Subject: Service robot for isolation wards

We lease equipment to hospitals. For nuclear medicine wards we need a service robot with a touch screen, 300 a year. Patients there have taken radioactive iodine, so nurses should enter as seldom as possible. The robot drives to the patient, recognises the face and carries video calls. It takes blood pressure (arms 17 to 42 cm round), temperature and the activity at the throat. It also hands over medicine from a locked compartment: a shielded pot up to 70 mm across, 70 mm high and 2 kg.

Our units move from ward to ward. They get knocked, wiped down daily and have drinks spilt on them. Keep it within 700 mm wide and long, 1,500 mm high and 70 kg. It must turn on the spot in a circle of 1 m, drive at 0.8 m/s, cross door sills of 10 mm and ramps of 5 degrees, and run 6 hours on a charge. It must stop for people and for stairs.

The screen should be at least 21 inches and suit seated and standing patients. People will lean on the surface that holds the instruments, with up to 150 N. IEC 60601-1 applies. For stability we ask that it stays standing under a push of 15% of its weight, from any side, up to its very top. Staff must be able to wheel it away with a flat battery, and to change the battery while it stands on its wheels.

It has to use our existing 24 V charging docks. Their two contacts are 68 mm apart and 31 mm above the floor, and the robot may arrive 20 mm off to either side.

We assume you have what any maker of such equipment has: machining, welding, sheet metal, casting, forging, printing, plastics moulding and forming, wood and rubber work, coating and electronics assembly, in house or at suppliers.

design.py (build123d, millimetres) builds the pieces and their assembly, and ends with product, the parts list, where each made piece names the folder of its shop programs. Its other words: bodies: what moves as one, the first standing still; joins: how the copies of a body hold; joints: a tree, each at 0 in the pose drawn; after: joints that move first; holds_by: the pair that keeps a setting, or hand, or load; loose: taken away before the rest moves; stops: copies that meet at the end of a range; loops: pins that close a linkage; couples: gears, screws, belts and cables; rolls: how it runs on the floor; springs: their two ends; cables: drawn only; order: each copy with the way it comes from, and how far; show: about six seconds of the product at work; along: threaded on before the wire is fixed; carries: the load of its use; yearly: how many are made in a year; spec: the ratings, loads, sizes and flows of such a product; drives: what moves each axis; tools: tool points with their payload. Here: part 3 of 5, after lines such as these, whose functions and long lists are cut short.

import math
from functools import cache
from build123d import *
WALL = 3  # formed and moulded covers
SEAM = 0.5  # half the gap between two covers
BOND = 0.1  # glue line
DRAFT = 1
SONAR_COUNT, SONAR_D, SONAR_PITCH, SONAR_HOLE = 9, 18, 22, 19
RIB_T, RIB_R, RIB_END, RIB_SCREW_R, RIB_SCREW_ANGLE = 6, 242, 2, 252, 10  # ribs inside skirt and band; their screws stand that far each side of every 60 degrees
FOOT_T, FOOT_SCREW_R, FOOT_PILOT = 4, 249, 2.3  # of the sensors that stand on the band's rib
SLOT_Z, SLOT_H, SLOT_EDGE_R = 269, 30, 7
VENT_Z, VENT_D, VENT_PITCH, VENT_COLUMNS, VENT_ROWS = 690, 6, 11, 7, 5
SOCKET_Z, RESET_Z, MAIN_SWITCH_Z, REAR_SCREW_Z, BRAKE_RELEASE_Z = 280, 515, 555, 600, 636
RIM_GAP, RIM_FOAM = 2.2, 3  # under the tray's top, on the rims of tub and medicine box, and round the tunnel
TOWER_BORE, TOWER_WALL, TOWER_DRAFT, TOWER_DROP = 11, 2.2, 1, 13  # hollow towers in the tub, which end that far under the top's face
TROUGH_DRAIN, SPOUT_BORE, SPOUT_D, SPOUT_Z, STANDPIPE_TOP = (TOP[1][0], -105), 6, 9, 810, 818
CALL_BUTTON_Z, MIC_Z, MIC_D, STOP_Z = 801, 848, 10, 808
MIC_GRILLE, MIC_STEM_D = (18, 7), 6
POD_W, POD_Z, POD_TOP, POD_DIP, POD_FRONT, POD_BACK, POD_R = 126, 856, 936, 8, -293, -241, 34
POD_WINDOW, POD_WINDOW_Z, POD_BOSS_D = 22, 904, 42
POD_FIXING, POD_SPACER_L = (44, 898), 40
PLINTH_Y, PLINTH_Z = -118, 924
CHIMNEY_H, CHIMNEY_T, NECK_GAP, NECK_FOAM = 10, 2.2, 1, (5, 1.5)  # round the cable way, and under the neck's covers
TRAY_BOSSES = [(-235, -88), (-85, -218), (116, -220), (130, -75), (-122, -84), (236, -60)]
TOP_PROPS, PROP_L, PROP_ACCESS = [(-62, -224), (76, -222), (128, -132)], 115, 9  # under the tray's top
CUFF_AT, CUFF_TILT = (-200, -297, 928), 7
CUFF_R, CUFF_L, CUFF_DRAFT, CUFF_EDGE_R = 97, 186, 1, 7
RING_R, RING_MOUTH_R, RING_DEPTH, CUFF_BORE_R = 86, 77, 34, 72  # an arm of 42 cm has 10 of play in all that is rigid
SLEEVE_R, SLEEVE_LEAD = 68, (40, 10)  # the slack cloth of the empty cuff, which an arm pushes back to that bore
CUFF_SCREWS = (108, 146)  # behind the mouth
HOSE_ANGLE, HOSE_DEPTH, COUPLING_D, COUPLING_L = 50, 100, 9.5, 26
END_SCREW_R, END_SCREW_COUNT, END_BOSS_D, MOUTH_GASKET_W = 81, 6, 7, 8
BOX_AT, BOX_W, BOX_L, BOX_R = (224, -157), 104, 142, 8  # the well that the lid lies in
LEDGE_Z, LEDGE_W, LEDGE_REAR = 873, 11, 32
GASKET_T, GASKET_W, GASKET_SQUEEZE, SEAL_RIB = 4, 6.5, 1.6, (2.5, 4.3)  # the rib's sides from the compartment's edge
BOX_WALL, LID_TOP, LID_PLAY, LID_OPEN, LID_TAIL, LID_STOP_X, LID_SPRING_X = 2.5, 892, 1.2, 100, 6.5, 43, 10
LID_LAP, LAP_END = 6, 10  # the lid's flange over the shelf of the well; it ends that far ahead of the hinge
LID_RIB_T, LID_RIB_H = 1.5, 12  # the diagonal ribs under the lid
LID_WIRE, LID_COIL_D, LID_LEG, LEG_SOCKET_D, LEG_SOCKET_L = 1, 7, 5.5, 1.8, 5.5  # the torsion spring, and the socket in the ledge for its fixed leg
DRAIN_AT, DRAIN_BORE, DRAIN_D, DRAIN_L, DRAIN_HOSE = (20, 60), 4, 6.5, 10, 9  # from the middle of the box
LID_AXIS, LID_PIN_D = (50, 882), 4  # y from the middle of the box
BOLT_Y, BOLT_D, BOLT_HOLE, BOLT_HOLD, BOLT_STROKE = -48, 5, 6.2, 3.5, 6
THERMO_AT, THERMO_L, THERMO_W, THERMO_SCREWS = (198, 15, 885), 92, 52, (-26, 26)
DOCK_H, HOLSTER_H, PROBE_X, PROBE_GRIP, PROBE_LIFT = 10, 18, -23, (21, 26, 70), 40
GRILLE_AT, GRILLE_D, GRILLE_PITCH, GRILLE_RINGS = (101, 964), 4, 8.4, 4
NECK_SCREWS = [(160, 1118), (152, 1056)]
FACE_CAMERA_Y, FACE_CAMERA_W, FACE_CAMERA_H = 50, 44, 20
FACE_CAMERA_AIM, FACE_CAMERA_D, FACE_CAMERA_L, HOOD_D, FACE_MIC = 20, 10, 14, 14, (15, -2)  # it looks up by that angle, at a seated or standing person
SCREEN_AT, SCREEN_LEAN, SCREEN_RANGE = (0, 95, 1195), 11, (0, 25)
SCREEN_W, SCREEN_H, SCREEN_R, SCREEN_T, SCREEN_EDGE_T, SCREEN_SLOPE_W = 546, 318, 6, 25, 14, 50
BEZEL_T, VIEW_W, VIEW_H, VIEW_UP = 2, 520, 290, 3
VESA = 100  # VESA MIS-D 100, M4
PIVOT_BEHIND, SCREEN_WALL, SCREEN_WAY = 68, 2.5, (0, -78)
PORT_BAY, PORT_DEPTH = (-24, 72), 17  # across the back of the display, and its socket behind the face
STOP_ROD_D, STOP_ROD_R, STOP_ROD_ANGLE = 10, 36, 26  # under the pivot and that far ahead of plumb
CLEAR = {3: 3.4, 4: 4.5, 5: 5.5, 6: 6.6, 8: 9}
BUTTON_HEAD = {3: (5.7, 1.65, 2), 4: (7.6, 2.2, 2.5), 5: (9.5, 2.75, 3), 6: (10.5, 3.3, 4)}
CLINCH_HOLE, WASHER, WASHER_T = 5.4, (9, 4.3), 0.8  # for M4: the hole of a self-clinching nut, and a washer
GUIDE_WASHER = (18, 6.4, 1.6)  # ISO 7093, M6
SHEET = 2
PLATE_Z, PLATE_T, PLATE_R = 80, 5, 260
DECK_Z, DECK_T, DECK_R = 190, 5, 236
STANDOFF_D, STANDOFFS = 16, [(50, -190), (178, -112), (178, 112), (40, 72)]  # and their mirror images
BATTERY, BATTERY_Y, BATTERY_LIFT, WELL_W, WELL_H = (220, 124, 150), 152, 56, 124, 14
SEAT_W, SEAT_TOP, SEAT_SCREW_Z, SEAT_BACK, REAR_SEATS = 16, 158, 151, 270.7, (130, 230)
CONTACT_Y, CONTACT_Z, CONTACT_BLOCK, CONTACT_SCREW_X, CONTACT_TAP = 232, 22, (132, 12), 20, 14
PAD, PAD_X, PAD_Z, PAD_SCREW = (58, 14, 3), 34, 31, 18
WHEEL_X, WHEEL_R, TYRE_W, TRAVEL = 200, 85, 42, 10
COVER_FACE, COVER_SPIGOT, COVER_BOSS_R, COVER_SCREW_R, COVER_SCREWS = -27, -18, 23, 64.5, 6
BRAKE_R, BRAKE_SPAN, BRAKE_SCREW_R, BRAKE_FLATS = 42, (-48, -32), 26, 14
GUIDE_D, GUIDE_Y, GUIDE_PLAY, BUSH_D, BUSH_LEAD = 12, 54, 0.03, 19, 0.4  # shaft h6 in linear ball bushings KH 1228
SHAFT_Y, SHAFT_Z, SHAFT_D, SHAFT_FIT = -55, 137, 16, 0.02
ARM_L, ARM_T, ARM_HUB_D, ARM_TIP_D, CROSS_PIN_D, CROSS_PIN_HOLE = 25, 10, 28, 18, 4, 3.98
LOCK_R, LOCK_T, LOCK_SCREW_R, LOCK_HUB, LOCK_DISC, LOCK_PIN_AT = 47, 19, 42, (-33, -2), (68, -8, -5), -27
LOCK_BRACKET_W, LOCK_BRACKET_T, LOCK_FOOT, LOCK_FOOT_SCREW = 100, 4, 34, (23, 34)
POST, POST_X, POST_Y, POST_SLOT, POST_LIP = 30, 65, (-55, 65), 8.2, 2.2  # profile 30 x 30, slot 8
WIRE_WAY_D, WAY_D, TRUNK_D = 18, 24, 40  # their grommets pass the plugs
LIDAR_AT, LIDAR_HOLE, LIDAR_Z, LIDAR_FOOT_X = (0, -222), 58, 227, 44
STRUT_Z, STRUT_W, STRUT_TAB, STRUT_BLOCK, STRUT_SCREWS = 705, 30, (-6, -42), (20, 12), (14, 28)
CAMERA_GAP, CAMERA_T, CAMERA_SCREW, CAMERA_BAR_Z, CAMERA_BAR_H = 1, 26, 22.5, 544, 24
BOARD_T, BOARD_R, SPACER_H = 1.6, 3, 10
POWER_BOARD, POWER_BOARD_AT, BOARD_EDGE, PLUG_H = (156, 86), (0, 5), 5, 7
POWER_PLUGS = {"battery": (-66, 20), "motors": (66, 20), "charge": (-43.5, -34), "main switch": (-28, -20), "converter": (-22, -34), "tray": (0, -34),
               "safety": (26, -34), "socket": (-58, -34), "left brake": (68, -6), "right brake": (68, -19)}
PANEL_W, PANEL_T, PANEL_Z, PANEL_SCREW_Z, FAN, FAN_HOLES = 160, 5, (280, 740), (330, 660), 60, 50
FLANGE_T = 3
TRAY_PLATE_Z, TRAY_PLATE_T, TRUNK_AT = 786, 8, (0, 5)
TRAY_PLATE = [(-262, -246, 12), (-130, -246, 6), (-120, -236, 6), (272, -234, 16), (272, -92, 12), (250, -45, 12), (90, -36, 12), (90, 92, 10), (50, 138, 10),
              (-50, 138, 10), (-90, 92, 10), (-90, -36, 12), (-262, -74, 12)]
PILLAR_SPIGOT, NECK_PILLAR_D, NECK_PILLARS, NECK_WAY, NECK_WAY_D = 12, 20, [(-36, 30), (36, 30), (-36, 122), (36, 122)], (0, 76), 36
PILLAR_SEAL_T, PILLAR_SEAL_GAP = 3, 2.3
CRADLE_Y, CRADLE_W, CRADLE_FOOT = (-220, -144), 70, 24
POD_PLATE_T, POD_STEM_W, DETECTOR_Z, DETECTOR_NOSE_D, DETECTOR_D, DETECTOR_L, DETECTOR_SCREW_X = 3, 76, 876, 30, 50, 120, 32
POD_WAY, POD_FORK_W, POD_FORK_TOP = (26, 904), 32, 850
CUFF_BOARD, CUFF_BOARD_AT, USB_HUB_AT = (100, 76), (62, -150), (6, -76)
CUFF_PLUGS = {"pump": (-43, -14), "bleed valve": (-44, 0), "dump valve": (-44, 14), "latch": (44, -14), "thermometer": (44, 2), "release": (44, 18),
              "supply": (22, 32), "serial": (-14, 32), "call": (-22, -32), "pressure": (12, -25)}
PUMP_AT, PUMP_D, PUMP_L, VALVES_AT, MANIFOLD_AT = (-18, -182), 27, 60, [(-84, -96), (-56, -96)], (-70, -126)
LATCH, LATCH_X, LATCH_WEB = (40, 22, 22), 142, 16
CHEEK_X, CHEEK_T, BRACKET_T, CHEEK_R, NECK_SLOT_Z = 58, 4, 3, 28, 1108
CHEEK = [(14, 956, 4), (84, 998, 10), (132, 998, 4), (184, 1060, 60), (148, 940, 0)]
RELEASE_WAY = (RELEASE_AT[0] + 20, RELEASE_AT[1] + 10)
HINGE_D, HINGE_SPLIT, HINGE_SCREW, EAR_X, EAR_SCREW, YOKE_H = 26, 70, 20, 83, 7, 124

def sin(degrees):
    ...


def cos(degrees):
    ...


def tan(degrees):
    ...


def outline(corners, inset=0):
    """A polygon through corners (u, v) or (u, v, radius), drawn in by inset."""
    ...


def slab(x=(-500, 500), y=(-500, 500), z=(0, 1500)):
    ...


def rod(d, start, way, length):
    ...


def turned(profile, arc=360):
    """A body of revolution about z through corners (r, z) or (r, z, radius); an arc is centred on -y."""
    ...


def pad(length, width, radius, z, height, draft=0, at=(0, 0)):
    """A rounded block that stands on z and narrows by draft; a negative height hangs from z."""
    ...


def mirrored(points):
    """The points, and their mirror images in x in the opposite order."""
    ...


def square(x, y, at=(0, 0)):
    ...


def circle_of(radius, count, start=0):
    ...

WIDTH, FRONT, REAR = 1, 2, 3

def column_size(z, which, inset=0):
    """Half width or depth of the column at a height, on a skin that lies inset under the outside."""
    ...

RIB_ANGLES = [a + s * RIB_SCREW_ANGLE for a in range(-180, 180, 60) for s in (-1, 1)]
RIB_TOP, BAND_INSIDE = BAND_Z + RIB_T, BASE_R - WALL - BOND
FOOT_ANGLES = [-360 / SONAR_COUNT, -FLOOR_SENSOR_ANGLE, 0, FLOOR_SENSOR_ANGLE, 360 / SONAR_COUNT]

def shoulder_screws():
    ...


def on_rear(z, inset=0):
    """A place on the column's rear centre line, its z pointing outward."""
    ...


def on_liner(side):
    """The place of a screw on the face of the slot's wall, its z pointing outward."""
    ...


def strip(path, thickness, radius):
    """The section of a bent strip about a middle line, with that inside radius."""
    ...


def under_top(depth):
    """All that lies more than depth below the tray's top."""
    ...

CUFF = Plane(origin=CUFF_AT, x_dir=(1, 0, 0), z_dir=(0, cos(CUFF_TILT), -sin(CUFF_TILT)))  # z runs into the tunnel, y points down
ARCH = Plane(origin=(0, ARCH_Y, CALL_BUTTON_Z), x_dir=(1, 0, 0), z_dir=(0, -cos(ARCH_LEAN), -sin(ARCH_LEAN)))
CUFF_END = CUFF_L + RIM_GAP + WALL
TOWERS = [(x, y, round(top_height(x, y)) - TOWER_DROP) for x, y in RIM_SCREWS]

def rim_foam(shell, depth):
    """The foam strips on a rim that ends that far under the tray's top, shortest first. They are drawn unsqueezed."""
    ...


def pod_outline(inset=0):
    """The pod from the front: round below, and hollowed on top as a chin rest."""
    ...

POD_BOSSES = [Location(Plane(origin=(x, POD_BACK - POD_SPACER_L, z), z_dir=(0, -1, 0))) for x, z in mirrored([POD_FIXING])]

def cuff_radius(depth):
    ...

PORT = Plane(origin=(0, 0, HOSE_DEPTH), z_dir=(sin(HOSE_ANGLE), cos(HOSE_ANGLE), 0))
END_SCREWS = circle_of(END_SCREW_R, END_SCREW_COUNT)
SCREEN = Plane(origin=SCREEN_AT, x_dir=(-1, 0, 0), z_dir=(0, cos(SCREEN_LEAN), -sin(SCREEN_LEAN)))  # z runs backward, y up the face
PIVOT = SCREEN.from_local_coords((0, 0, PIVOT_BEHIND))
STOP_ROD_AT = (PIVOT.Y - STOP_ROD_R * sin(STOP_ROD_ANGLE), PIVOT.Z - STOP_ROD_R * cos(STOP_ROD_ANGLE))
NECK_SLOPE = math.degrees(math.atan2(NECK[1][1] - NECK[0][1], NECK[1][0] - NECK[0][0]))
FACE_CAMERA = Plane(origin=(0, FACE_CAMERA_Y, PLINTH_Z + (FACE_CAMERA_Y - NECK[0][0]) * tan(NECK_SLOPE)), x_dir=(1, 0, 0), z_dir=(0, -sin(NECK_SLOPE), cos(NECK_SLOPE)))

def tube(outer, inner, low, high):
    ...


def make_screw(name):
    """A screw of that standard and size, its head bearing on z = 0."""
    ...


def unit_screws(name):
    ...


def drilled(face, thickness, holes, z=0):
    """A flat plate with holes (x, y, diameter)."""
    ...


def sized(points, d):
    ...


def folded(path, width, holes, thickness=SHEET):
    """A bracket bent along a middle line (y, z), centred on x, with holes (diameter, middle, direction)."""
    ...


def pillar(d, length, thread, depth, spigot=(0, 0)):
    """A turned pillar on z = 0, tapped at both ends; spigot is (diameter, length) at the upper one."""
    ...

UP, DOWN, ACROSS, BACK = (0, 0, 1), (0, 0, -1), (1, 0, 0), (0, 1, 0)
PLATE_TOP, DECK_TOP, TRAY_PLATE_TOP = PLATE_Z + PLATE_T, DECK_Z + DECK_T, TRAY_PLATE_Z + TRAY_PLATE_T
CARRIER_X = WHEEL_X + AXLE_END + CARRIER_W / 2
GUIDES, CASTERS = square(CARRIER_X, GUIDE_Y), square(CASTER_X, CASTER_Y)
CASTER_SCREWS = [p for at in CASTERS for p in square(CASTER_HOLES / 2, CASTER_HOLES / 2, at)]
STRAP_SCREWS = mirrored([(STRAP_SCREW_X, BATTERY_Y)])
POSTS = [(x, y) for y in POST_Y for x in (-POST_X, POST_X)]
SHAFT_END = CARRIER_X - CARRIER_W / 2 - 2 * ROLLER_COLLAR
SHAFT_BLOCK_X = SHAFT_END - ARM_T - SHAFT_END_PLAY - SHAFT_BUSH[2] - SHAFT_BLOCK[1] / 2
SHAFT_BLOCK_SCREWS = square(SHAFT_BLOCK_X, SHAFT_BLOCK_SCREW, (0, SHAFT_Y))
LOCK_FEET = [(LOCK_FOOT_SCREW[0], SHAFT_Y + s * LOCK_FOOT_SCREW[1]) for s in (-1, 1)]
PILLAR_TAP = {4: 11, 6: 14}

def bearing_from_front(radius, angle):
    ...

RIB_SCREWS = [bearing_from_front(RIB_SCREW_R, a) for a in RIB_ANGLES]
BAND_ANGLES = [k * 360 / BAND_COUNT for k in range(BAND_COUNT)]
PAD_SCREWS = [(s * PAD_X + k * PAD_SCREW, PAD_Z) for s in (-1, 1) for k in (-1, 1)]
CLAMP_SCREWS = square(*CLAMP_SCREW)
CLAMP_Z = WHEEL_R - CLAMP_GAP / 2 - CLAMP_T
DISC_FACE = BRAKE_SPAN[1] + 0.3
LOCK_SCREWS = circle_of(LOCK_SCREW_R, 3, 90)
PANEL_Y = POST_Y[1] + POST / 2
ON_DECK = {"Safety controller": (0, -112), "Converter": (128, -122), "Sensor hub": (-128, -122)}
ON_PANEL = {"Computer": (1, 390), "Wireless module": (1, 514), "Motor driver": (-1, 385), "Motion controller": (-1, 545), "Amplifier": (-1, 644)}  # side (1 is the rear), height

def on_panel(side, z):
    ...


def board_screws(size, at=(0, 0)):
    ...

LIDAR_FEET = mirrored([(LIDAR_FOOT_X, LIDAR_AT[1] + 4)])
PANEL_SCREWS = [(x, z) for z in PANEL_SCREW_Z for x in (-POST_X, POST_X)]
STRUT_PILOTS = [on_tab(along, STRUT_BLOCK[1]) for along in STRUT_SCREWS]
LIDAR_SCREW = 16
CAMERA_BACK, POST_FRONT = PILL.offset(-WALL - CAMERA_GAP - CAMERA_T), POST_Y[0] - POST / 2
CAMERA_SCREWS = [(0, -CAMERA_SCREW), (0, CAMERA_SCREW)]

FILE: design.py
# ---------------------------------------------------------------- instruments in the tray

CRADLE_SCREWS = [(CUFF_AT[0] + x, y) for x in (-22, 22) for y in (CRADLE_Y[0] - CRADLE_FOOT + 9, CRADLE_Y[1] + CRADLE_FOOT - 9)]
POD_SCREWS = mirrored([((POD_STEM_W + POD_FORK_W) / 4, POD_BACK + 17)])
BOX_SCREWS = [(BOX_AT[0], BOX_AT[1] + y) for y in (-41, 19)]
USB_HUB_SCREWS = [(USB_HUB_AT[0] + x, USB_HUB_AT[1] + y) for x, y in unit_screws("USB hub")]
DRAIN, LATCH_Y = (BOX_AT[0] + DRAIN_AT[0], BOX_AT[1] + DRAIN_AT[1]), BOX_AT[1] + BOLT_Y
LATCH_FEET = [(LATCH_X + x, LATCH_Y) for x in (-12, 12)]


def make_tray_plate():
    holes = sized(POSTS, CLEAR[8]) + sized(NECK_PILLARS, CLEAR[6]) + sized(TRAY_BOSSES + TOP_PROPS + CRADLE_SCREWS + LATCH_FEET, CLEAR[4]) + [(*TRUNK_AT, TRUNK_D), (*DRAIN, DRAIN_HOSE + 2), (*TROUGH_DRAIN, TOWER_BORE + 8)]
    holes += sized(POD_SCREWS + BOX_SCREWS, 4) + sized(board_screws(CUFF_BOARD, CUFF_BOARD_AT) + USB_HUB_SCREWS, 3)
    return drilled(outline(TRAY_PLATE), TRAY_PLATE_T, holes)


NECK_Z = PLINTH_Z + 0.2
SPIGOT_L = NECK_Z - PLINTH_Z + WALL + PILLAR_SEAL_GAP


def make_neck_pillar():
    """The tray's top rests on a sealing washer on its shoulder; a cheek of the neck is screwed to its spigot."""
    return pillar(NECK_PILLAR_D, NECK_Z - TRAY_PLATE_TOP, 6, PILLAR_TAP[6], (PILLAR_SPIGOT, SPIGOT_L))


def under_cuff(depth):
    """A place on the barrel's lowest line, its z pointing away from the barrel."""
    return Plane(origin=CUFF.from_local_coords((0, cuff_radius(depth), depth)), x_dir=ACROSS, z_dir=(0, -sin(CUFF_TILT + CUFF_DRAFT), -cos(CUFF_TILT + CUFF_DRAFT)))


def make_cuff_cradle():
    seat, low = under_cuff(CUFF_SCREWS[0]).offset(SHEET / 2), TRAY_PLATE_TOP + SHEET / 2
    front, rear = [(y, seat.origin.Z - (y - seat.origin.Y) * tan(CUFF_TILT + CUFF_DRAFT)) for y in CRADLE_Y]
    holes = [(CLEAR[5], under_cuff(z).offset(SHEET / 2).origin - Vector(CUFF_AT[0], 0, 0), seat.z_dir) for z in CUFF_SCREWS] + [(CLINCH_HOLE, (x - CUFF_AT[0], y, low), UP) for x, y in CRADLE_SCREWS]
    return folded([(front[0] - CRADLE_FOOT, low), (front[0], low), front, rear, (rear[0], low), (rear[0] + CRADLE_FOOT, low)], CRADLE_W, holes)


DRUM_R = 90


def cuff_threads():
    return [[tuple(CUFF.to_local_coords(under_cuff(z).offset(-WALL - depth).origin)) for depth in (0, 13)] for z in CUFF_SCREWS]


def make_cuff():
    """A rigid drum round the bladder and its dark sleeve, with a rib underneath for the screws."""
    first, last = CUFF_SCREWS[0] - 12, CUFF_SCREWS[1] + 12
    with BuildPart() as cuff:
        add(turned([(CUFF_BORE_R, RING_DEPTH + RIM_GAP), (DRUM_R, RING_DEPTH + RIM_GAP, 2), (DRUM_R, CUFF_L, 2), (CUFF_BORE_R, CUFF_L),
                    (SLEEVE_R, CUFF_L - SLEEVE_LEAD[1], 20), (SLEEVE_R, RING_DEPTH + SLEEVE_LEAD[0], 60)]))
        with Locations(Rot(0, 0, 180)):
            add(turned([(DRUM_R - 2, first), (cuff_radius(first) - WALL - 0.02, first), (cuff_radius(last) - WALL - 0.02, last), (DRUM_R - 2, last)], 14))
        add([rod(5, a, Vector(b) - Vector(a), (Vector(b) - Vector(a)).length) for a, b in cuff_threads()], mode=Mode.SUBTRACT)
        add([rod(END_BOSS_D, (*p, CUFF_L), UP, RIM_GAP) for p in END_SCREWS])
        add([rod(3, (*p, CUFF_L + RIM_GAP), DOWN, 8) for p in END_SCREWS] + [rod(5, PORT.offset(DRUM_R - 7).origin, PORT.z_dir, 8)], mode=Mode.SUBTRACT)
    return cuff.part


def make_hose_coupling():
    """Screwed into the cuff's port; the hose comes off when its sleeve is pushed back."""
    r = COUPLING_D / 2
    return turned([(1.25, -5), (2.5, -5), (2.5, 0), (r, 0), (r, 12), (r - 1, 12), (r - 1, 15), (r, 15), (r, COUPLING_L, 1), (1.25, COUPLING_L)])


def make_front_microphone():
    with BuildPart() as microphone:
        with BuildSketch():
            SlotOverall(*MIC_GRILLE)
        extrude(amount=0.8)
        add(tube(MIC_STEM_D - BOND, 0, -12, 0))
    return microphone.part


def make_pod_plate():
    """It closes the back of the pod and carries the radiation detector. Its stem is forked round the plugs of call button and microphone."""
    y, low = POD_BACK + POD_PLATE_T / 2, TRAY_PLATE_TOP + POD_PLATE_T / 2
    holes = [(0, DETECTOR_Z, DETECTOR_NOSE_D + 0.5), (*POD_WAY, WIRE_WAY_D), *sized(mirrored([(DETECTOR_SCREW_X, DETECTOR_Z)]), 3), *sized(mirrored([POD_FIXING]), CLEAR[4])]
    with BuildPart() as plate:
        add(folded([(y + 25, low), (y, low), (y, POD_Z + 4)], POD_STEM_W, [(CLEAR[4], (*p, low), UP) for p in POD_SCREWS], POD_PLATE_T))
        extrude(Plane.XZ.offset(-POD_BACK) * pod_outline(), POD_PLATE_T, dir=BACK)
        with BuildSketch(Plane.XZ.offset(-POD_BACK)):
            add(outline(mirrored([(POD_FORK_W / 2, TRAY_PLATE_Z), (POD_FORK_W / 2, POD_FORK_TOP, 6)])))
            for x, z, d in holes:
                with Locations((x, z)):
                    Circle(d / 2)
        extrude(amount=-30, mode=Mode.SUBTRACT)
    return plate.part


def make_detector():
    """Its flange is screwed on from behind, so that it draws out rearward for calibration."""
    with BuildPart() as detector:
        add(turned([(0, -46), (DETECTOR_NOSE_D / 2, -46, 2), (DETECTOR_NOSE_D / 2, 0), (DETECTOR_D / 2, 0), (DETECTOR_D / 2, 50), (18, 54), (18, DETECTOR_L, 3), (0, DETECTOR_L)]))
        add(pad(2 * DETECTOR_SCREW_X + 10, 14, 5, 0, FLANGE_T))
        add([rod(CLEAR[3], (s * DETECTOR_SCREW_X, 0, 0), UP, FLANGE_T) for s in (-1, 1)], mode=Mode.SUBTRACT)
    return detector.part


def make_pod_window():
    return pad(POD_WINDOW - 2 * BOND, POD_WINDOW - 2 * BOND, 2 - BOND, 0, WALL)


def make_pump():
    r = PUMP_D / 2
    return turned([(0, -PUMP_L / 2), (r - 1.5, -PUMP_L / 2, 1), (r - 1.5, -8), (r, -8), (r, PUMP_L / 2 - 6, 2), (2, PUMP_L / 2 - 6), (2, PUMP_L / 2), (0, PUMP_L / 2)])

def make_pump_mount():
    with BuildPart() as mount:
        add(drilled(outline(mirrored([(PUMP_D / 2 + 4, -PUMP_D / 2 - 4), (PUMP_D / 2 + 4, PUMP_D / 2 + 4, 14)])), 25, [(0, 0, PUMP_D)], -6))
    return mount.part


def make_valve():
    with BuildPart() as valve:
        add(pad(15, 22, 1, 0, 14))
        add(rod(3, (0, -11, 7), (0, -1, 0), 5))
    return valve.part


def make_manifold():
    return pad(44, 14, 3, 0, 14)


MOUTH, MOUTH_AT = (BOX_W - 2 * LEDGE_W, BOX_L - LEDGE_W - LEDGE_REAR), (BOX_AT[0], BOX_AT[1] - (LEDGE_REAR - LEDGE_W) / 2)
LID_Y, LID_Z = BOX_AT[1] + LID_AXIS[0], LEDGE_Z + GASKET_T - GASKET_SQUEEZE
SHELF_Z, BOX_RIM = LID_TOP - BOX_WALL - SEAM, 1.1 * WALL + RIM_GAP


def on_mouth(grow, z, height, draft):
    """A block on the plan of the compartment, grown all round."""
    return pad(MOUTH[0] + 2 * grow, MOUTH[1] + 2 * grow, BOX_R + grow, z, height, draft, MOUTH_AT)


def on_well(grow, z, height, draft):
    """A block on the plan of the lid's well, grown all round."""
    return pad(BOX_W + 2 * grow, BOX_L + 2 * grow, BOX_R + grow, z, height, draft, BOX_AT)


def box_form(inset):
    """The medicine box: a compartment, above its ledge the well of the lid, and above that a shelf under the lid's flange."""
    grow = BOX_WALL - inset
    with BuildPart() as form:
        add(on_well(LID_LAP + grow, SHELF_Z - grow, 45, -0.6))
        add(on_well(grow, LEDGE_Z - grow, SHELF_Z + 1 - LEDGE_Z + grow, -0.6))
        add(on_mouth(grow, LEDGE_Z + 1, TRAY_PLATE_TOP + inset - LEDGE_Z - 1, DRAFT))
    return form.part


@cache
def box_shell():
    with BuildPart() as shell:
        add(box_form(0))
        add(box_form(BOX_WALL), mode=Mode.SUBTRACT)
    return shell.part


def lid_stop(x):
    """A rib on the rear wall of the well, against which the open lid leans."""
    lean, wall = LID_OPEN - 90, BOX_AT[1] + BOX_L / 2 + 1
    with BuildPart() as stop:
        for z, thickness in ((LEDGE_Z - 1, 2.6), (LEDGE_Z + 40, 1.7)):
            face = LID_Y + (LID_TOP - LID_AXIS[1]) / cos(lean) + (z - LID_AXIS[1]) * tan(lean)
            with BuildSketch(Plane.XY.offset(z)), Locations((BOX_AT[0] + x, wall)):
                Rectangle(thickness, wall - face, align=(Align.CENTER, Align.MAX))
        loft(ruled=True)
    return stop.part


def hinge_and_bolt_holes(half, pin, lift=0):
    """Diameter, mouth and direction of the holes in two side walls; each mouth lies 1 outside its wall."""
    x = half + 1
    return [*[(pin, (BOX_AT[0] + s * x, LID_Y, LID_AXIS[1]), (-s, 0, 0)) for s in (-1, 1)], (BOLT_HOLE, (BOX_AT[0] - x, LATCH_Y, LID_AXIS[1] + lift), ACROSS)]


BOX_HOLES = hinge_and_bolt_holes(BOX_W / 2 + BOX_WALL, LID_PIN_D + BOND)
LID_HOLES = hinge_and_bolt_holes(BOX_W / 2 - LID_PLAY, LID_PIN_D + 0.2, (BOLT_HOLE - BOLT_D) / 2 - 0.1)  # the shut lid hangs under the bolt
HOLE_DEPTH = BOX_WALL + 1.3
FIXED_LEG = (BOX_AT[0] - LID_SPRING_X, LID_Y + LID_COIL_D / 2)
LEG_SOCKET = (FIXED_LEG[0], FIXED_LEG[1] - (LEG_SOCKET_D - LID_WIRE) / 2)


def box_blank():
    """A spout in the ledge drains the well, outside the gasket. A blind socket behind the hinge holds the fixed leg of the lid's spring."""
    under, floor = LEDGE_Z - BOX_WALL, LEDGE_Z - LEG_SOCKET_L
    with BuildPart() as box:
        add(box_shell())
        add([lid_stop(-LID_STOP_X), lid_stop(LID_STOP_X)])
        add(under_top(BOX_RIM), mode=Mode.INTERSECT)
        with Locations(DRAIN):
            add(turned([(0, under - DRAIN_L), (DRAIN_D / 2, under - DRAIN_L), (DRAIN_D / 2 + 0.2, under), (0, under)]))
            add(turned([(0, under - DRAIN_L), (DRAIN_BORE / 2 + 0.15, under - DRAIN_L), (DRAIN_BORE / 2, LEDGE_Z), (0, LEDGE_Z)]), mode=Mode.SUBTRACT)
        with Locations(LEG_SOCKET):
            add(turned([(0, floor - 1.5), (2.6, floor - 1.5), (2.7, under), (0, under)]))
            add(tube(LEG_SOCKET_D, 0, floor, LEDGE_Z), mode=Mode.SUBTRACT)
        add([rod(CLEAR[4], (*p, TRAY_PLATE_TOP), UP, BOX_WALL) for p in BOX_SCREWS], mode=Mode.SUBTRACT)
    return box.part


def make_box_gasket():
    return rim_foam(box_shell, BOX_RIM)[-1]


def make_medicine_box():
    with BuildPart() as box:
        add(box_blank())
        add([rod(d, at, way, HOLE_DEPTH) for d, at, way in BOX_HOLES], mode=Mode.SUBTRACT)
    return box.part


def make_lid_gasket():
    """Closed-cell EPDM, ASTM D1056 2A0: at most 14 kPa when squeezed by a quarter, so that the solenoid draws the bolt under its load."""
    with BuildPart() as gasket:
        with BuildSketch():
            for grow, mode in ((GASKET_W, Mode.ADD), (0, Mode.SUBTRACT)):
                RectangleRounded(MOUTH[0] + 2 * grow, MOUTH[1] + 2 * grow, BOX_R + grow, mode=mode)
        extrude(amount=GASKET_T)
    return gasket.part


def lid_ribs():
    """A cross and a diamond. Hinge and bolt hold the lid at three corners, and these keep the fourth from twisting off the gasket."""
    under, grow = LID_TOP - BOX_WALL, sum(SEAL_RIB) / 2
    x, y = MOUTH[0] / 2 + grow, MOUTH[1] / 2 + grow
    slant = math.degrees(math.atan2(y, x))
    with BuildPart() as blade:
        extrude(Plane.YZ * outline(mirrored([(LID_RIB_T / 2, under), (LID_RIB_T / 2 - LID_RIB_H * tan(0.6), under - LID_RIB_H)])), BOX_L, both=True)
    with BuildPart() as ribs:
        add([Pos(MOUTH_AT[0] + shift, MOUTH_AT[1]) * Rot(0, 0, angle) * blade.part for shift in (-x, 0, x) for angle in (-slant, slant)])
        add(on_mouth(grow, under, -LID_RIB_H, 0), mode=Mode.INTERSECT)
    return ribs.part


def lid_blank():
    """A closed rib presses the gasket, so that the holes of pin and bolt lie outside the seal. The tail is notched for the stops.

    Its flange covers the gap in the well, so that no card or blade reaches the bolt.
    """
    under = LID_TOP - BOX_WALL
    with BuildPart() as seal:
        add(on_mouth(SEAL_RIB[1], LID_Z, under + 1 - LID_Z, -0.6))
        add(on_mouth(SEAL_RIB[0], LID_Z, under + 1 - LID_Z, 0.6), mode=Mode.SUBTRACT)
    with BuildPart() as lid:
        add(on_well(-LID_PLAY, LID_TOP, LID_Z - LID_TOP, 0.6))
        add([on_well(-LID_PLAY - BOX_WALL, under, LID_Z - 1 - under, -0.6), slab(y=(LID_Y + LID_TAIL, 0))], mode=Mode.SUBTRACT)
        add(on_well(LID_LAP - LID_PLAY, under, BOX_WALL, 0) & slab(y=(-500, LID_Y - LAP_END)))
        add([seal.part, lid_ribs()])
        extrude(Plane.YZ * outline([(LID_Y + 3, LID_Z - 1), (LID_Y + 12, LID_Z - 1), (LID_Y + 12, under), (LID_Y + 6, under)]), 400, dir=ACROSS, mode=Mode.SUBTRACT)
        with BuildSketch(Plane.XY.offset(under - 1)), Locations(*[(BOX_AT[0] + x, LID_Y - 1) for x in (-LID_STOP_X, LID_STOP_X)]):
            RectangleRounded(5.5, 2 * LID_TAIL, 1, align=(Align.CENTER, Align.MIN))
        extrude(amount=BOX_WALL + 2, mode=Mode.SUBTRACT)
    return lid.part


def make_medicine_lid():
    with BuildPart() as lid:
        add(lid_blank())
        add([rod(d, at, way, HOLE_DEPTH) for d, at, way in LID_HOLES], mode=Mode.SUBTRACT)
    return lid.part


LID_PIN_L = BOX_W + 2 * BOX_WALL + 1
LID_SPRING_TIPS = [(*FIXED_LEG, LEDGE_Z - LEG_SOCKET_L + 0.5), (BOX_AT[0] + LID_SPRING_X, LID_Y - LID_LEG, LID_TOP - BOX_WALL - LID_WIRE / 2 + 0.08)]


def make_lid_pin():
    return tube(LID_PIN_D, 0, 0, LID_PIN_L)


def make_lid_spring():
    """Drawn as it sits, wound 210 degrees from free: 0.08 N m on the shut lid, which weighs 0.05, and 0.04 on the open one.

    One leg presses the lid up ahead of the pin; the other stands in the ledge's socket and presses on its rear wall.
    """
    roots = [(*FIXED_LEG, LID_AXIS[1]), (BOX_AT[0] + LID_SPRING_X, LID_Y + 0.8, LID_AXIS[1] + LID_COIL_D / 2 - 0.2)]
    with BuildPart() as spring:
        with Locations(Plane(origin=(BOX_AT[0], LID_Y, LID_AXIS[1]), z_dir=ACROSS)):
            add(tube(LID_COIL_D + LID_WIRE + 0.1, LID_COIL_D - LID_WIRE - 0.1, -LID_SPRING_X - 1, LID_SPRING_X + 1))
        add([rod(LID_WIRE, a, Vector(b) - Vector(a), (Vector(b) - Vector(a)).length) for a, b in zip(roots, LID_SPRING_TIPS)])
    return spring.part


LATCH_Z = LID_AXIS[1] - LATCH[2] / 2
BOLT_TIP = BOX_AT[0] - BOX_W / 2 + LID_PLAY + BOLT_HOLD - LATCH_X


def make_latch_bracket():
    low, high = TRAY_PLATE_TOP + SHEET / 2, LATCH_Z - SHEET / 2
    holes = [(CLINCH_HOLE, (x - LATCH_X, 0, low), UP) for x, _ in LATCH_FEET] + [(CLEAR[3], (x - LATCH_X, 0, high), UP) for x, _ in LATCH_FEET]
    return folded([(-LATCH[1] / 2, low), (LATCH_WEB, low), (LATCH_WEB, high), (-LATCH[1] / 2, high)], LATCH[0], holes)


def make_latch():
    with BuildPart() as latch:
        Box(*LATCH)
        add([rod(BOLT_D + 0.1, (0, 0, 0), ACROSS, LATCH[0]), rod(9.1, (-BOLT_STROKE - 10, 0, 0), ACROSS, BOLT_STROKE + 20)], mode=Mode.SUBTRACT)
        add([rod(3, (x - LATCH_X, 0, -LATCH[2] / 2), UP, 5.5) for x, _ in LATCH_FEET], mode=Mode.SUBTRACT)
    return latch.part


def make_latch_bolt():
    with BuildPart() as bolt:
        add([rod(9, (-10, 0, 0), ACROSS, 20), rod(BOLT_D, (0, 0, 0), ACROSS, BOLT_TIP)])
        split(bisect_by=Plane(origin=(BOLT_TIP, 0, -2.2), z_dir=(1, 0, 1)), keep=Keep.BOTTOM)
    return bolt.part


THERMO_HEAD = Plane(origin=(24, -12, 26), x_dir=(cos(25), 0, -sin(25)), z_dir=(0, -1, 0))


def make_thermometer():
    """The hand probe: a grip with its button, and a slanting nose with the lens."""
    width, depth, length = PROBE_GRIP
    with BuildPart() as probe:
        add(pad(width, depth, 9, 0, length))
        fillet(probe.faces().sort_by(Axis.Z)[-1].edges(), 7)
        with Locations(Plane(origin=(0, 0, length - 12), z_dir=(-sin(20), 0, cos(20)))):
            add(turned([(0, 0), (9, 0), (3.5, 39, 0.5), (2.5, 39), (2.5, 38), (0, 38)]))
        with Locations(Plane(origin=(width / 2, 0, length - 20), z_dir=ACROSS)):
            add(turned([(0, -1), (3.8, -1), (3.8, 2.5, 1.5), (0, 2.5)]))
    return probe.part


def make_thermometer_dock():
    """A foot in the pocket, the holster that charges and reads the probe, and the round display."""
    width, depth, _ = PROBE_GRIP
    with BuildPart() as dock:
        add(pad(THERMO_L, THERMO_W, 20, 0, DOCK_H))
        add(pad(width + 6, depth + 6, 12, DOCK_H, HOLSTER_H, at=(PROBE_X, 0)))
        add(pad(width + 0.6, depth + 0.6, 9.3, DOCK_H, HOLSTER_H, at=(PROBE_X, 0)), mode=Mode.SUBTRACT)
        with BuildSketch(THERMO_HEAD):
            Ellipse(31, 25)
        extrude(amount=-30)
        split(bisect_by=Plane.XY, keep=Keep.TOP)
        add(slab(z=(0, 13)) - pad(THERMO_L, THERMO_W, 20, 0, 13), mode=Mode.SUBTRACT)
        add([rod(3, (x, 0, 0), UP, 8) for x in THERMO_SCREWS], mode=Mode.SUBTRACT)
    return dock.part


def make_thermometer_trim():
    with BuildPart() as trim:
        for rise, size in ((0, 1), (3, 0.9), (6, 0.55)):
            with BuildSketch(THERMO_HEAD.offset(rise)), Locations((0, 1)):
                Ellipse(23 * size, 15 * size)
        loft()
    return trim.part


# ---------------------------------------------------------------- inside the neck and the screen

def make_cheek_left():
    """One of the two brackets in the neck; its foot stands on two pillars."""
    low, top, (y, z) = NECK_Z + CHEEK_T / 2, NECK_Z + 16, (PIVOT.Y, PIVOT.Z)
    front, rear, r, x = CHEEK[0][0], CHEEK[-1][0], CHEEK_R, CHEEK_X - CHEEK_T / 2
    side = outline([(front, top - 4), *CHEEK[:3], (y - r, z + r, r - 1), (y + r, z + r, r - 1), *CHEEK[3:], (rear, top - 4)])
    holes = sized(NECK_SCREWS + [(y, z - HINGE_SCREW), (y, z + HINGE_SCREW)], 4) + sized([GRILLE_AT, RELEASE_WAY], WIRE_WAY_D) + [(*STOP_ROD_AT, STOP_ROD_D + 0.3)]
    with BuildPart() as cheek:
        extrude(Plane.XZ.offset(-front) * strip([(x, top - 4), (x, low), (NECK_WAY_D / 2 + CHIMNEY_T + 2, low)], CHEEK_T, CHEEK_T), rear - front, dir=BACK)
        with Locations(Plane.YZ.offset(CHEEK_X - CHEEK_T)):
            add(drilled(side, CHEEK_T, holes))
        add([rod(CLEAR[6], (*p, NECK_Z), UP, CHEEK_T) for p in NECK_PILLARS[1::2]], mode=Mode.SUBTRACT)
    return cheek.part


def make_cheek_right():
    with BuildPart() as cheek:
        add(make_cheek_left().mirror(Plane.YZ))
    return cheek.part


def make_hinge():
    """The fixed half of a torque hinge, on z = 0."""
    high = HINGE_SPLIT - CHEEK_X
    with BuildPart() as hinge:
        with BuildSketch():
            SlotCenterToCenter(2 * HINGE_SCREW, 11, rotation=90)
            with Locations((0, -HINGE_SCREW), (0, HINGE_SCREW)):
                Circle(CLEAR[4] / 2, mode=Mode.SUBTRACT)
        extrude(amount=BRACKET_T)
        add(tube(HINGE_D, 0, 0, high))
        add([tube(8.04, 0, 2, high), tube(12.04, 0, 2, 4.04)], mode=Mode.SUBTRACT)
    return hinge.part


def make_hinge_rotor():
    high, end = HINGE_SPLIT - CHEEK_X, EAR_X - CHEEK_X
    with BuildPart() as rotor:
        add([tube(HINGE_D, 0, high + 0.02, end), tube(8, 0, 2.02, end), tube(12, 0, 2.02, 4.02)])
        add([rod(4, (0, s * EAR_SCREW, end), DOWN, 10) for s in (-1, 1)], mode=Mode.SUBTRACT)
    return rotor.part


STOP_ROD_L = 2 * (EAR_X + BRACKET_T + SEAM)


def make_stop_rod():
    """It lies in both cheeks and passes through the ears of the yoke; a washer at each end, outside the ears, keeps it in place."""
    return pillar(STOP_ROD_D, STOP_ROD_L, 4, PILLAR_TAP[4])


def make_screen_yoke():
    """In the screen's own axes: a VESA plate with an ear on each side of the neck. Their slots round the stop rod end the tilt."""
    x, root = EAR_X + BRACKET_T / 2, SCREEN_T + 12
    with BuildSketch() as ear:
        add(outline([(-YOKE_H / 2, root), (-STOP_ROD_R - 10, PIVOT_BEHIND + 18, 20), (13, PIVOT_BEHIND + 18, 20), (YOKE_H / 2, root)]))
        with BuildLine(mode=Mode.PRIVATE):
            travel = CenterArc((0, PIVOT_BEHIND), STOP_ROD_R, 180 + STOP_ROD_ANGLE - SCREEN_RANGE[1], SCREEN_RANGE[1] - SCREEN_RANGE[0])
        SlotArc(travel, STOP_ROD_D + 0.5, mode=Mode.SUBTRACT)
    with BuildPart() as yoke:
        extrude(Plane.XZ * strip(mirrored([(x, root), (x, SCREEN_T + BRACKET_T / 2)]), BRACKET_T, BRACKET_T), YOKE_H / 2, both=True)
        with Locations(Plane.YZ.offset(-EAR_X - BRACKET_T), Plane.YZ.offset(EAR_X)):
            add(drilled(ear.sketch, BRACKET_T, [(s * EAR_SCREW, PIVOT_BEHIND, CLEAR[4]) for s in (-1, 1)]))
        add([rod(CLEAR[4], (*p, SCREEN_T), UP, BRACKET_T) for p in square(VESA / 2, VESA / 2)], mode=Mode.SUBTRACT)
    return yoke.part


def make_display():
    """Its one socket, USB-C, lies in the side of a bay, so that the plug (24 x 12 x 7) lies flat inside the screen's back."""
    back = SCREEN_T - SCREEN_WALL
    with BuildPart() as display:
        add([pad(SCREEN_W - 10, SCREEN_H - 9, 4, BEZEL_T, 9), pad(320, 190, 8, BEZEL_T + 8, back - BEZEL_T - 8), pad(VIEW_W - 1, VIEW_H - 1, 1, 0.4, BEZEL_T, at=(0, VIEW_UP))])
        add([rod(4, (*p, back), DOWN, 9) for p in square(VESA / 2, VESA / 2)], mode=Mode.SUBTRACT)
        add(slab(PORT_BAY, (-SCREEN_H / 2, SCREEN_WAY[1] + 16), (BEZEL_T + 9, back)), mode=Mode.SUBTRACT)
    return display.part


def make_speaker():
    return turned([(0, -20), (15, -20), (15, -12), (31, -2), (33, -2), (33, 0), (29, 0), (10, -7), (0, -5)])


LENS_TILT = 90 - NECK_SLOPE - FACE_CAMERA_AIM
LENS = Plane(origin=(0, -4.4, WALL + 4.6), x_dir=ACROSS, z_dir=(0, -sin(LENS_TILT), cos(LENS_TILT)))


def make_camera_bezel():
    """It lies in the neck's slope; its hood turns the camera forward."""
    with BuildPart() as bezel:
        with BuildSketch():
            SlotOverall(FACE_CAMERA_W + 0.2, FACE_CAMERA_H + 0.2)
            with Locations(*mirrored([FACE_MIC])):
                Circle(1.5, mode=Mode.SUBTRACT)
        extrude(amount=WALL)
        with Locations(LENS):
            add(turned([(0, -20), (HOOD_D / 2, -20), (HOOD_D / 2, 0, 0.8), (0, 0)]))
            add(tube(FACE_CAMERA_D + 2 * BOND, 0, -20, 0), mode=Mode.SUBTRACT)
        split(bisect_by=Plane.XY, keep=Keep.TOP)
    return bezel.part


def make_face_camera():
    r = FACE_CAMERA_D / 2
    return turned([(0, -FACE_CAMERA_L), (r, -FACE_CAMERA_L), (r, 0), (r - 1.5, 0), (r - 2, -0.8), (0, -0.8)])


# ---------------------------------------------------------------- where each copy stands; of a pair, the robot's right one comes first

SIDES = (-1, 1)


def facing(way, z, points):
    """Places at a height, their z pointing that way."""
    return [Location(Plane(origin=(x, y, z), z_dir=way)) for x, y in points]


def spots(z, points):
    return [Location((x, y, z)) for x, y in points]


def within(frames, places):
    return [frame * place for frame in frames for place in places]


WHEELS = [Location(Plane(origin=(s * WHEEL_X, 0, WHEEL_R), x_dir=(0, s, 0), z_dir=(s, 0, 0))) for s in SIDES]
CARRIERS = [Pos(s * CARRIER_X, 0) * Rot(0, 0, 90 - 90 * s) for s in SIDES]
SHAFT = Location(Plane(origin=(0, SHAFT_Y, SHAFT_Z), x_dir=BACK, z_dir=ACROSS))
SHAFT_BLOCKS = [Pos(s * SHAFT_BLOCK_X, SHAFT_Y) * Rot(0, 0, 90 - 90 * s) for s in SIDES]
ROLLERS = [Location(Plane(origin=(s * SHAFT_END, SHAFT_Y + ARM_L, SHAFT_Z), z_dir=(s, 0, 0))) for s in SIDES]
GUIDE_PLACES = [(s * CARRIER_X, y) for s in SIDES for y in (-GUIDE_Y, GUIDE_Y)]
SEATS = [Rot(0, 0, a + 180) for a in REAR_SEATS]
SONAR_ANGLES = [k * 360 / SONAR_COUNT for k in range(SONAR_COUNT)]
BATTERY_AT = Pos(0, BATTERY_Y)
BLOCK = Location(Plane(origin=(0, CONTACT_Y, 0), x_dir=ACROSS, z_dir=BACK))
PANEL_FRONT, PANEL_REAR = Location(Plane(origin=(0, PANEL_Y, 0), x_dir=ACROSS, z_dir=(0, -1, 0))), Location(on_panel(1, 0))
HINGES = [Location(Plane(origin=(s * CHEEK_X, PIVOT.Y, PIVOT.Z), x_dir=(0, s, 0), z_dir=(s, 0, 0))) for s in SIDES]
ROTORS = [hinge * Rot(0, 0, -s * SCREEN_LEAN) for s, hinge in zip(SIDES, HINGES)]
DETECTOR = Location(Plane(origin=(0, POD_BACK + POD_PLATE_T, DETECTOR_Z), x_dir=ACROSS, z_dir=BACK))
PUMP = Location(Plane(origin=(*PUMP_AT, TRAY_PLATE_TOP + PUMP_D / 2 + 4), x_dir=(-1, 0, 0), z_dir=BACK))
BEZEL = Location(FACE_CAMERA.offset(-WALL))
CAMERA_NUTS = [Location(Plane(origin=(s * POST_X, POST_FRONT, CAMERA_BAR_Z), x_dir=ACROSS, z_dir=(0, -1, 0))) for s in SIDES]
CHEEK_GROMMETS = [place for s, (y, z) in ((-1, GRILLE_AT), (1, GRILLE_AT), (1, RELEASE_WAY)) for place in facing((s, 0, 0), z, [(s * CHEEK_X, y)])]
ROD_ENDS = [Location(Plane(origin=(s * STOP_ROD_L / 2, *STOP_ROD_AT), z_dir=(s, 0, 0))) for s in SIDES]
STRUTS = [Location(Plane(origin=(0, 0, STRUT_Z), x_dir=(0, 0, -s), z_dir=(s, 0, 0))) for s in SIDES]
POST_SIDES = [Location(Plane(origin=(s * (POST_X + POST / 2), POST_Y[1], STRUT_Z), x_dir=(0, s, 0), z_dir=(s, 0, 0))) for s in SIDES]
CLINCH_NUTS = [*[(f"Shell seat-{n}", seat * facing((0, -1, 0), SEAT_SCREW_Z, [(0, SEAT_BACK - SHEET)])[0]) for n, seat in enumerate(SEATS, 1)],
               *[(f"Liner angle-{n}", Location(on_liner(s).offset(-WALL - SHEET).reverse())) for n, s in enumerate(SIDES, 1)],
               *[(sheet, place) for sheet, feet in (("Cuff cradle-1", CRADLE_SCREWS), ("Latch bracket-1", LATCH_FEET)) for place in spots(TRAY_PLATE_TOP + SHEET, feet)]]
BADGE_AT = (0, -86, PLINTH_Z - WALL)
BUTTONS = {"Call button": (ARCH, 0), "Stop button": (on_rear(STOP_Z), 0.95),  # and how far the wall's curve lifts the nut
           **{name: (on_rear(z, -0.1), 0.9) for name, z in (("Main switch", MAIN_SWITCH_Z), ("Reset button", RESET_Z), ("Brake release", BRAKE_RELEASE_Z), ("Charging socket", SOCKET_Z))}}
UNIT_AT = {**{name: Location((*at, DECK_TOP)) for name, at in ON_DECK.items()}, **{name: Location(on_panel(*at)) for name, at in ON_PANEL.items()},
           "USB hub": Location((*USB_HUB_AT, TRAY_PLATE_TOP))}
BOARDS = {"Power": (POWER_BOARD, POWER_BOARD_AT, DECK_TOP), "Cuff": (CUFF_BOARD, CUFF_BOARD_AT, TRAY_PLATE_TOP)}


def unit_screw_places(*names):
    return [place for name in names for place in within([UNIT_AT[name]], spots(FLANGE_T, unit_screws(name)))]


# Screws that join metal to metal go in with medium thread-locker; those that touch a plastic go in dry.
SCREWS = {
    "Caster screw": ("ISO7380 M5x8", facing(DOWN, PLATE_Z - 2.5, CASTER_SCREWS)),
    "Chassis screw": ("ISO4762 M6x16", facing(DOWN, PLATE_Z, mirrored(STANDOFFS))),
    "Guide screw": ("ISO4762 M6x12", facing(DOWN, PLATE_Z - GUIDE_WASHER[2], GUIDE_PLACES)),
    "Strap screw": ("ISO4762 M5x8", spots(DECK_TOP + SHEET, STRAP_SCREWS)),
    "Rib screw": ("ISO7380 M4x20", [Pos(*p, RIB_TOP + SHEET * (a % 360 in REAR_SEATS)) for a, p in zip(RIB_ANGLES, RIB_SCREWS)]),
    "Sensor screw": ("TAPPING 2.9x9.5", spots(RIB_TOP + FOOT_T, [bearing_from_front(FOOT_SCREW_R, middle + a) for middle in BAND_ANGLES for a in FOOT_ANGLES])),
    "Block screw": ("ISO4762 M5x16", spots(PLATE_TOP, mirrored([(CONTACT_SCREW_X, CONTACT_Y + CONTACT_BLOCK[1] / 2)]))),
    "Pad screw": ("ISO10642 M3x20", within([BLOCK], spots(CONTACT_BLOCK[1] + PAD[2], [(x, -z) for x, z in PAD_SCREWS]))),
    "Clamp screw": ("ISO4762 M8x40", within(CARRIERS, facing(DOWN, CLAMP_Z, CLAMP_SCREWS))),
    "Shaft block screw": ("ISO4762 M5x16", facing(DOWN, PLATE_Z, SHAFT_BLOCK_SCREWS)),
    "Shaft brake screw": ("ISO4762 M4x25", within([SHAFT], facing(DOWN, -LOCK_T, LOCK_SCREWS))),
    "Bracket screw": ("ISO4762 M6x10", spots(PLATE_TOP + LOCK_BRACKET_T, LOCK_FEET)),
    "Hub screw": ("ISO4762 M4x16", within(WHEELS, facing(DOWN, COVER_FACE, circle_of(COVER_SCREW_R, COVER_SCREWS)))),
    "Disc screw": ("ISO10642 M4x12", within(WHEELS, facing(DOWN, DISC_FACE, circle_of(BRAKE_SCREW_R, 3)))),
    "Deck screw": ("ISO4762 M6x16", spots(DECK_TOP, GUIDES + mirrored(STANDOFFS))),
    "Buffer screw": ("ISO4762 M6x12", spots(DECK_TOP, mirrored([(CARRIER_X, 0)]))),
    "Post screw": ("ISO4762 M8x25", facing(DOWN, DECK_Z, POSTS)),
    "Pillar screw": ("ISO4762 M4x12", facing(DOWN, DECK_Z, shoulder_screws())),
    "Deck unit screw": ("ISO7380 M4x8", unit_screw_places(*ON_DECK)),
    "Lidar screw": ("ISO7380 M3x8", facing(DOWN, LIDAR_Z - SHEET, mirrored([(LIDAR_SCREW, LIDAR_AT[1])]))),
    "Lidar foot screw": ("ISO7380 M4x8", spots(DECK_TOP + SHEET, LIDAR_FEET)),
    "Panel screw": ("ISO7380 M5x12", within([PANEL_REAR], spots(0, PANEL_SCREWS))),
    "Computer screw": ("ISO7380 M4x8", unit_screw_places("Computer")),
    "Driver screw": ("ISO7380 M4x8", within(unit_screw_places("Motor driver"), [Pos(0, 0, WASHER_T)])),
    "Wireless screw": ("ISO7380 M3x6", unit_screw_places("Wireless module")),
    "Controller screw": ("ISO7380 M3x6", unit_screw_places("Motion controller", "Amplifier")),
    "Fan screw": ("ISO4762 M4x20", within([PANEL_REAR], spots(15, square(FAN_HOLES / 2, FAN_HOLES / 2, (0, VENT_Z + 10))))),
    "Spacer screw": ("ISO4762 M4x12", within([PANEL_FRONT], spots(0, [(0, REAR_SCREW_Z)]))),
    "Shoulder screw": ("ISO7380 M4x12", spots(SLOT_Z, shoulder_screws()[:2]) + spots(SLOT_Z + SHEET, shoulder_screws()[2:])),
    "Slot screw": ("ISO7380 M4x8", [Location(on_liner(s)) for s in SIDES]),
    "Strut screw": ("ISO7380 M5x10", within(POST_SIDES, [Pos(0, 0, BRACKET_T)])),
    "Strut block screw": ("TAPPING 3.5x13", within(STRUTS, [Location(pilot.offset(BRACKET_T)) for pilot in STRUT_PILOTS])),
    "Camera screw": ("ISO7380 M3x6", within([Location(CAMERA_BACK)], facing(DOWN, -SHEET, CAMERA_SCREWS))),
    "Camera bar screw": ("ISO7380 M5x8", within(CAMERA_NUTS, [Pos(0, 0, SHEET)])),
    "Rear screw": ("ISO7380 M4x8", [Location(Plane(origin=on_rear(REAR_SCREW_Z).origin + Vector(0, 0.05, 0), z_dir=BACK))]
                   + [Rot(0, 0, a + 180) * Location(Plane(origin=(0, column_size(SEAT_SCREW_Z - BUTTON_HEAD[4][0] / 2, REAR) + 0.08, SEAT_SCREW_Z), z_dir=BACK)) for a in REAR_SEATS]),
    "Tray screw": ("ISO4762 M8x30", spots(TRAY_PLATE_TOP, POSTS)),
    "Tub screw": ("TAPPING 3.5x16", spots(TRAY_PLATE_TOP, TRAY_BOSSES)),
    "Prop screw": ("ISO7380 M4x16", facing(DOWN, TRAY_PLATE_Z, TOP_PROPS)),
    "Rim screw": ("ISO7380 M4x10", [Location(Plane(origin=(x, y, z - WALL), z_dir=DOWN)) for x, y, z in TOWERS]),
    "Neck foot screw": ("ISO7380 M6x20", facing(DOWN, TRAY_PLATE_Z, NECK_PILLARS)),
    "Cradle screw": ("ISO7380 M4x12", facing(DOWN, TRAY_PLATE_Z, CRADLE_SCREWS + LATCH_FEET)),
    "Cuff screw": ("ISO7380 M5x16", [Location(under_cuff(z).offset(SHEET)) for z in CUFF_SCREWS]),
    "Cuff end screw": ("ISO7380 M3x8", within([Location(CUFF)], spots(CUFF_END, END_SCREWS))),
    "Pod screw": ("ISO7380 M4x8", spots(TRAY_PLATE_TOP + POD_PLATE_T, POD_SCREWS)),
    "Pod cover screw": ("ISO7380 M4x10", within(POD_BOSSES, facing(DOWN, -POD_SPACER_L - POD_PLATE_T, [(0, 0)]))),
    "Detector screw": ("ISO7380 M3x6", within([DETECTOR], spots(FLANGE_T, mirrored([(DETECTOR_SCREW_X, 0)])))),
    "Box screw": ("ISO7380 M4x8", spots(TRAY_PLATE_TOP + BOX_WALL + WASHER_T, BOX_SCREWS)),

    "Latch screw": ("ISO7380 M3x6", facing(DOWN, LATCH_Z - SHEET, LATCH_FEET)),
    "USB hub screw": ("ISO7380 M3x8", unit_screw_places("USB hub")),
    "Thermometer screw": ("ISO7380 M3x8", within([Location(THERMO_AT)], facing(DOWN, -WALL, [(x, 0) for x in THERMO_SCREWS]))),
    "Neck screw": ("ISO7380 M6x16", spots(NECK_Z + CHEEK_T, NECK_PILLARS)),
    "Hinge screw": ("ISO7380 M4x8", within(HINGES, spots(BRACKET_T, [(0, -HINGE_SCREW), (0, HINGE_SCREW)]))),
    "Cover screw": ("ISO7380 M4x8", [Location(Plane(origin=(s * (CHEEK_X + WALL), y, z), z_dir=(s, 0, 0))) for s in SIDES for y, z in NECK_SCREWS]),
    "Ear screw": ("ISO7380 M4x10", within(ROTORS, spots(EAR_X + BRACKET_T - CHEEK_X, [(0, -EAR_SCREW), (0, EAR_SCREW)]))),
    "Rod screw": ("ISO7380 M4x8", within(ROD_ENDS, [Pos(0, 0, 1)])),
    "Screen screw": ("ISO7380 M4x12", within([Location(SCREEN)], spots(SCREEN_T + BRACKET_T, square(VESA / 2, VESA / 2)))),
    **{f"{name} board screw": ("ISO7380 M3x6", spots(z + SPACER_H + BOARD_T, board_screws(size, at))) for name, (size, at, z) in BOARDS.items()},
}


def screws(name):
    size, places = SCREWS[name]
    return copies(places, make_screw(size))


def copies(places, piece):
    return [place * piece for place in places]


# ---------------------------------------------------------------- wiring

def lead(d, finish, *corners, moving=None, count=0, rest="frame", radius=None):
    """A cable along straight runs with round bends; its first count corners ride on a moving body. Cores and plugs are left out."""
    points = [Vector(p) for p in corners]
    ways = [(b - a).normalized() for a, b in zip(points, points[1:])]
    stations = [(0, points[0], ways[0])]
    for k, (before, after) in enumerate(zip(ways, ways[1:]), 1):
        reach = (radius or 3.2 * d) * tan(before.get_angle(after) / 2)
        stations += [(k, points[k] - before * reach, before), (k, points[k] + after * reach, after)]
    stations.append((len(ways), points[-1], ways[-1]))
    kept = [s for s, following in zip(stations, stations[1:]) if (following[1] - s[1]).dot(s[2]) > 0.5] + stations[-1:]
    return {"d": d, "finish": finish, "through": [[moving if k < count else rest, [round(v, 2) for v in p], [round(v, 3) for v in way]] for k, p, way in kept]}


def pair(d, *corners, pitch=0):
    """A red and a black wire side by side. With a pitch they start on the two pins of a socket, plus in front."""
    points = [Vector(p) for p in corners]
    ways = [(b - a).normalized() for a, b in zip(points, points[1:])]
    aside = Vector(0, pitch / 2, 0) if pitch else ways[0].cross(ways[1]).normalized() * 0.6 * d
    shifts = []
    for before, after in zip([ways[0], *ways], [*ways, ways[-1]]):
        shifts.append(aside - before * (aside.dot(after) / (1 + before.dot(after))))
        aside = shifts[-1] - after * shifts[-1].dot(after)
    return [lead(d, finish, *[p + shift * s for p, shift in zip(points, shifts)]) for s, finish in zip(SIDES, ("red rubber", "black rubber"))]


def plug(name, height):
    """The way out of a board's socket: the plug, and the corner above it."""
    (_, at, z), (x, y) = (BOARDS["Power"], POWER_PLUGS[name]) if name in POWER_PLUGS else (BOARDS["Cuff"], CUFF_PLUGS[name])
    return [(at[0] + x, at[1] + y, z + SPACER_H + BOARD_T + PLUG_H), (at[0] + x, at[1] + y, height)]


def into(name, height):
    return plug(name, height)[::-1]


def upright(at, *heights, shift=(0, 0)):
    return [(at[0] + shift[0], at[1] + shift[1], z) for z in heights]


def behind(plane, *depths):
    return [tuple(plane.offset(-depth).origin) for depth in depths]


def round_band(d, z, start, end, r):
    """A link of a chain between two sensors on the band's rib; it passes behind those that stand between them."""
    count = round((end - start - 12) / 12)
    between = [bearing_from_front(RIB_R + 6, start + 6 + (end - start - 12) * k / count) for k in range(count + 1)]
    return lead(d, "black rubber", *[(*p, z) for p in (bearing_from_front(r, start), *between, bearing_from_front(r, end))])
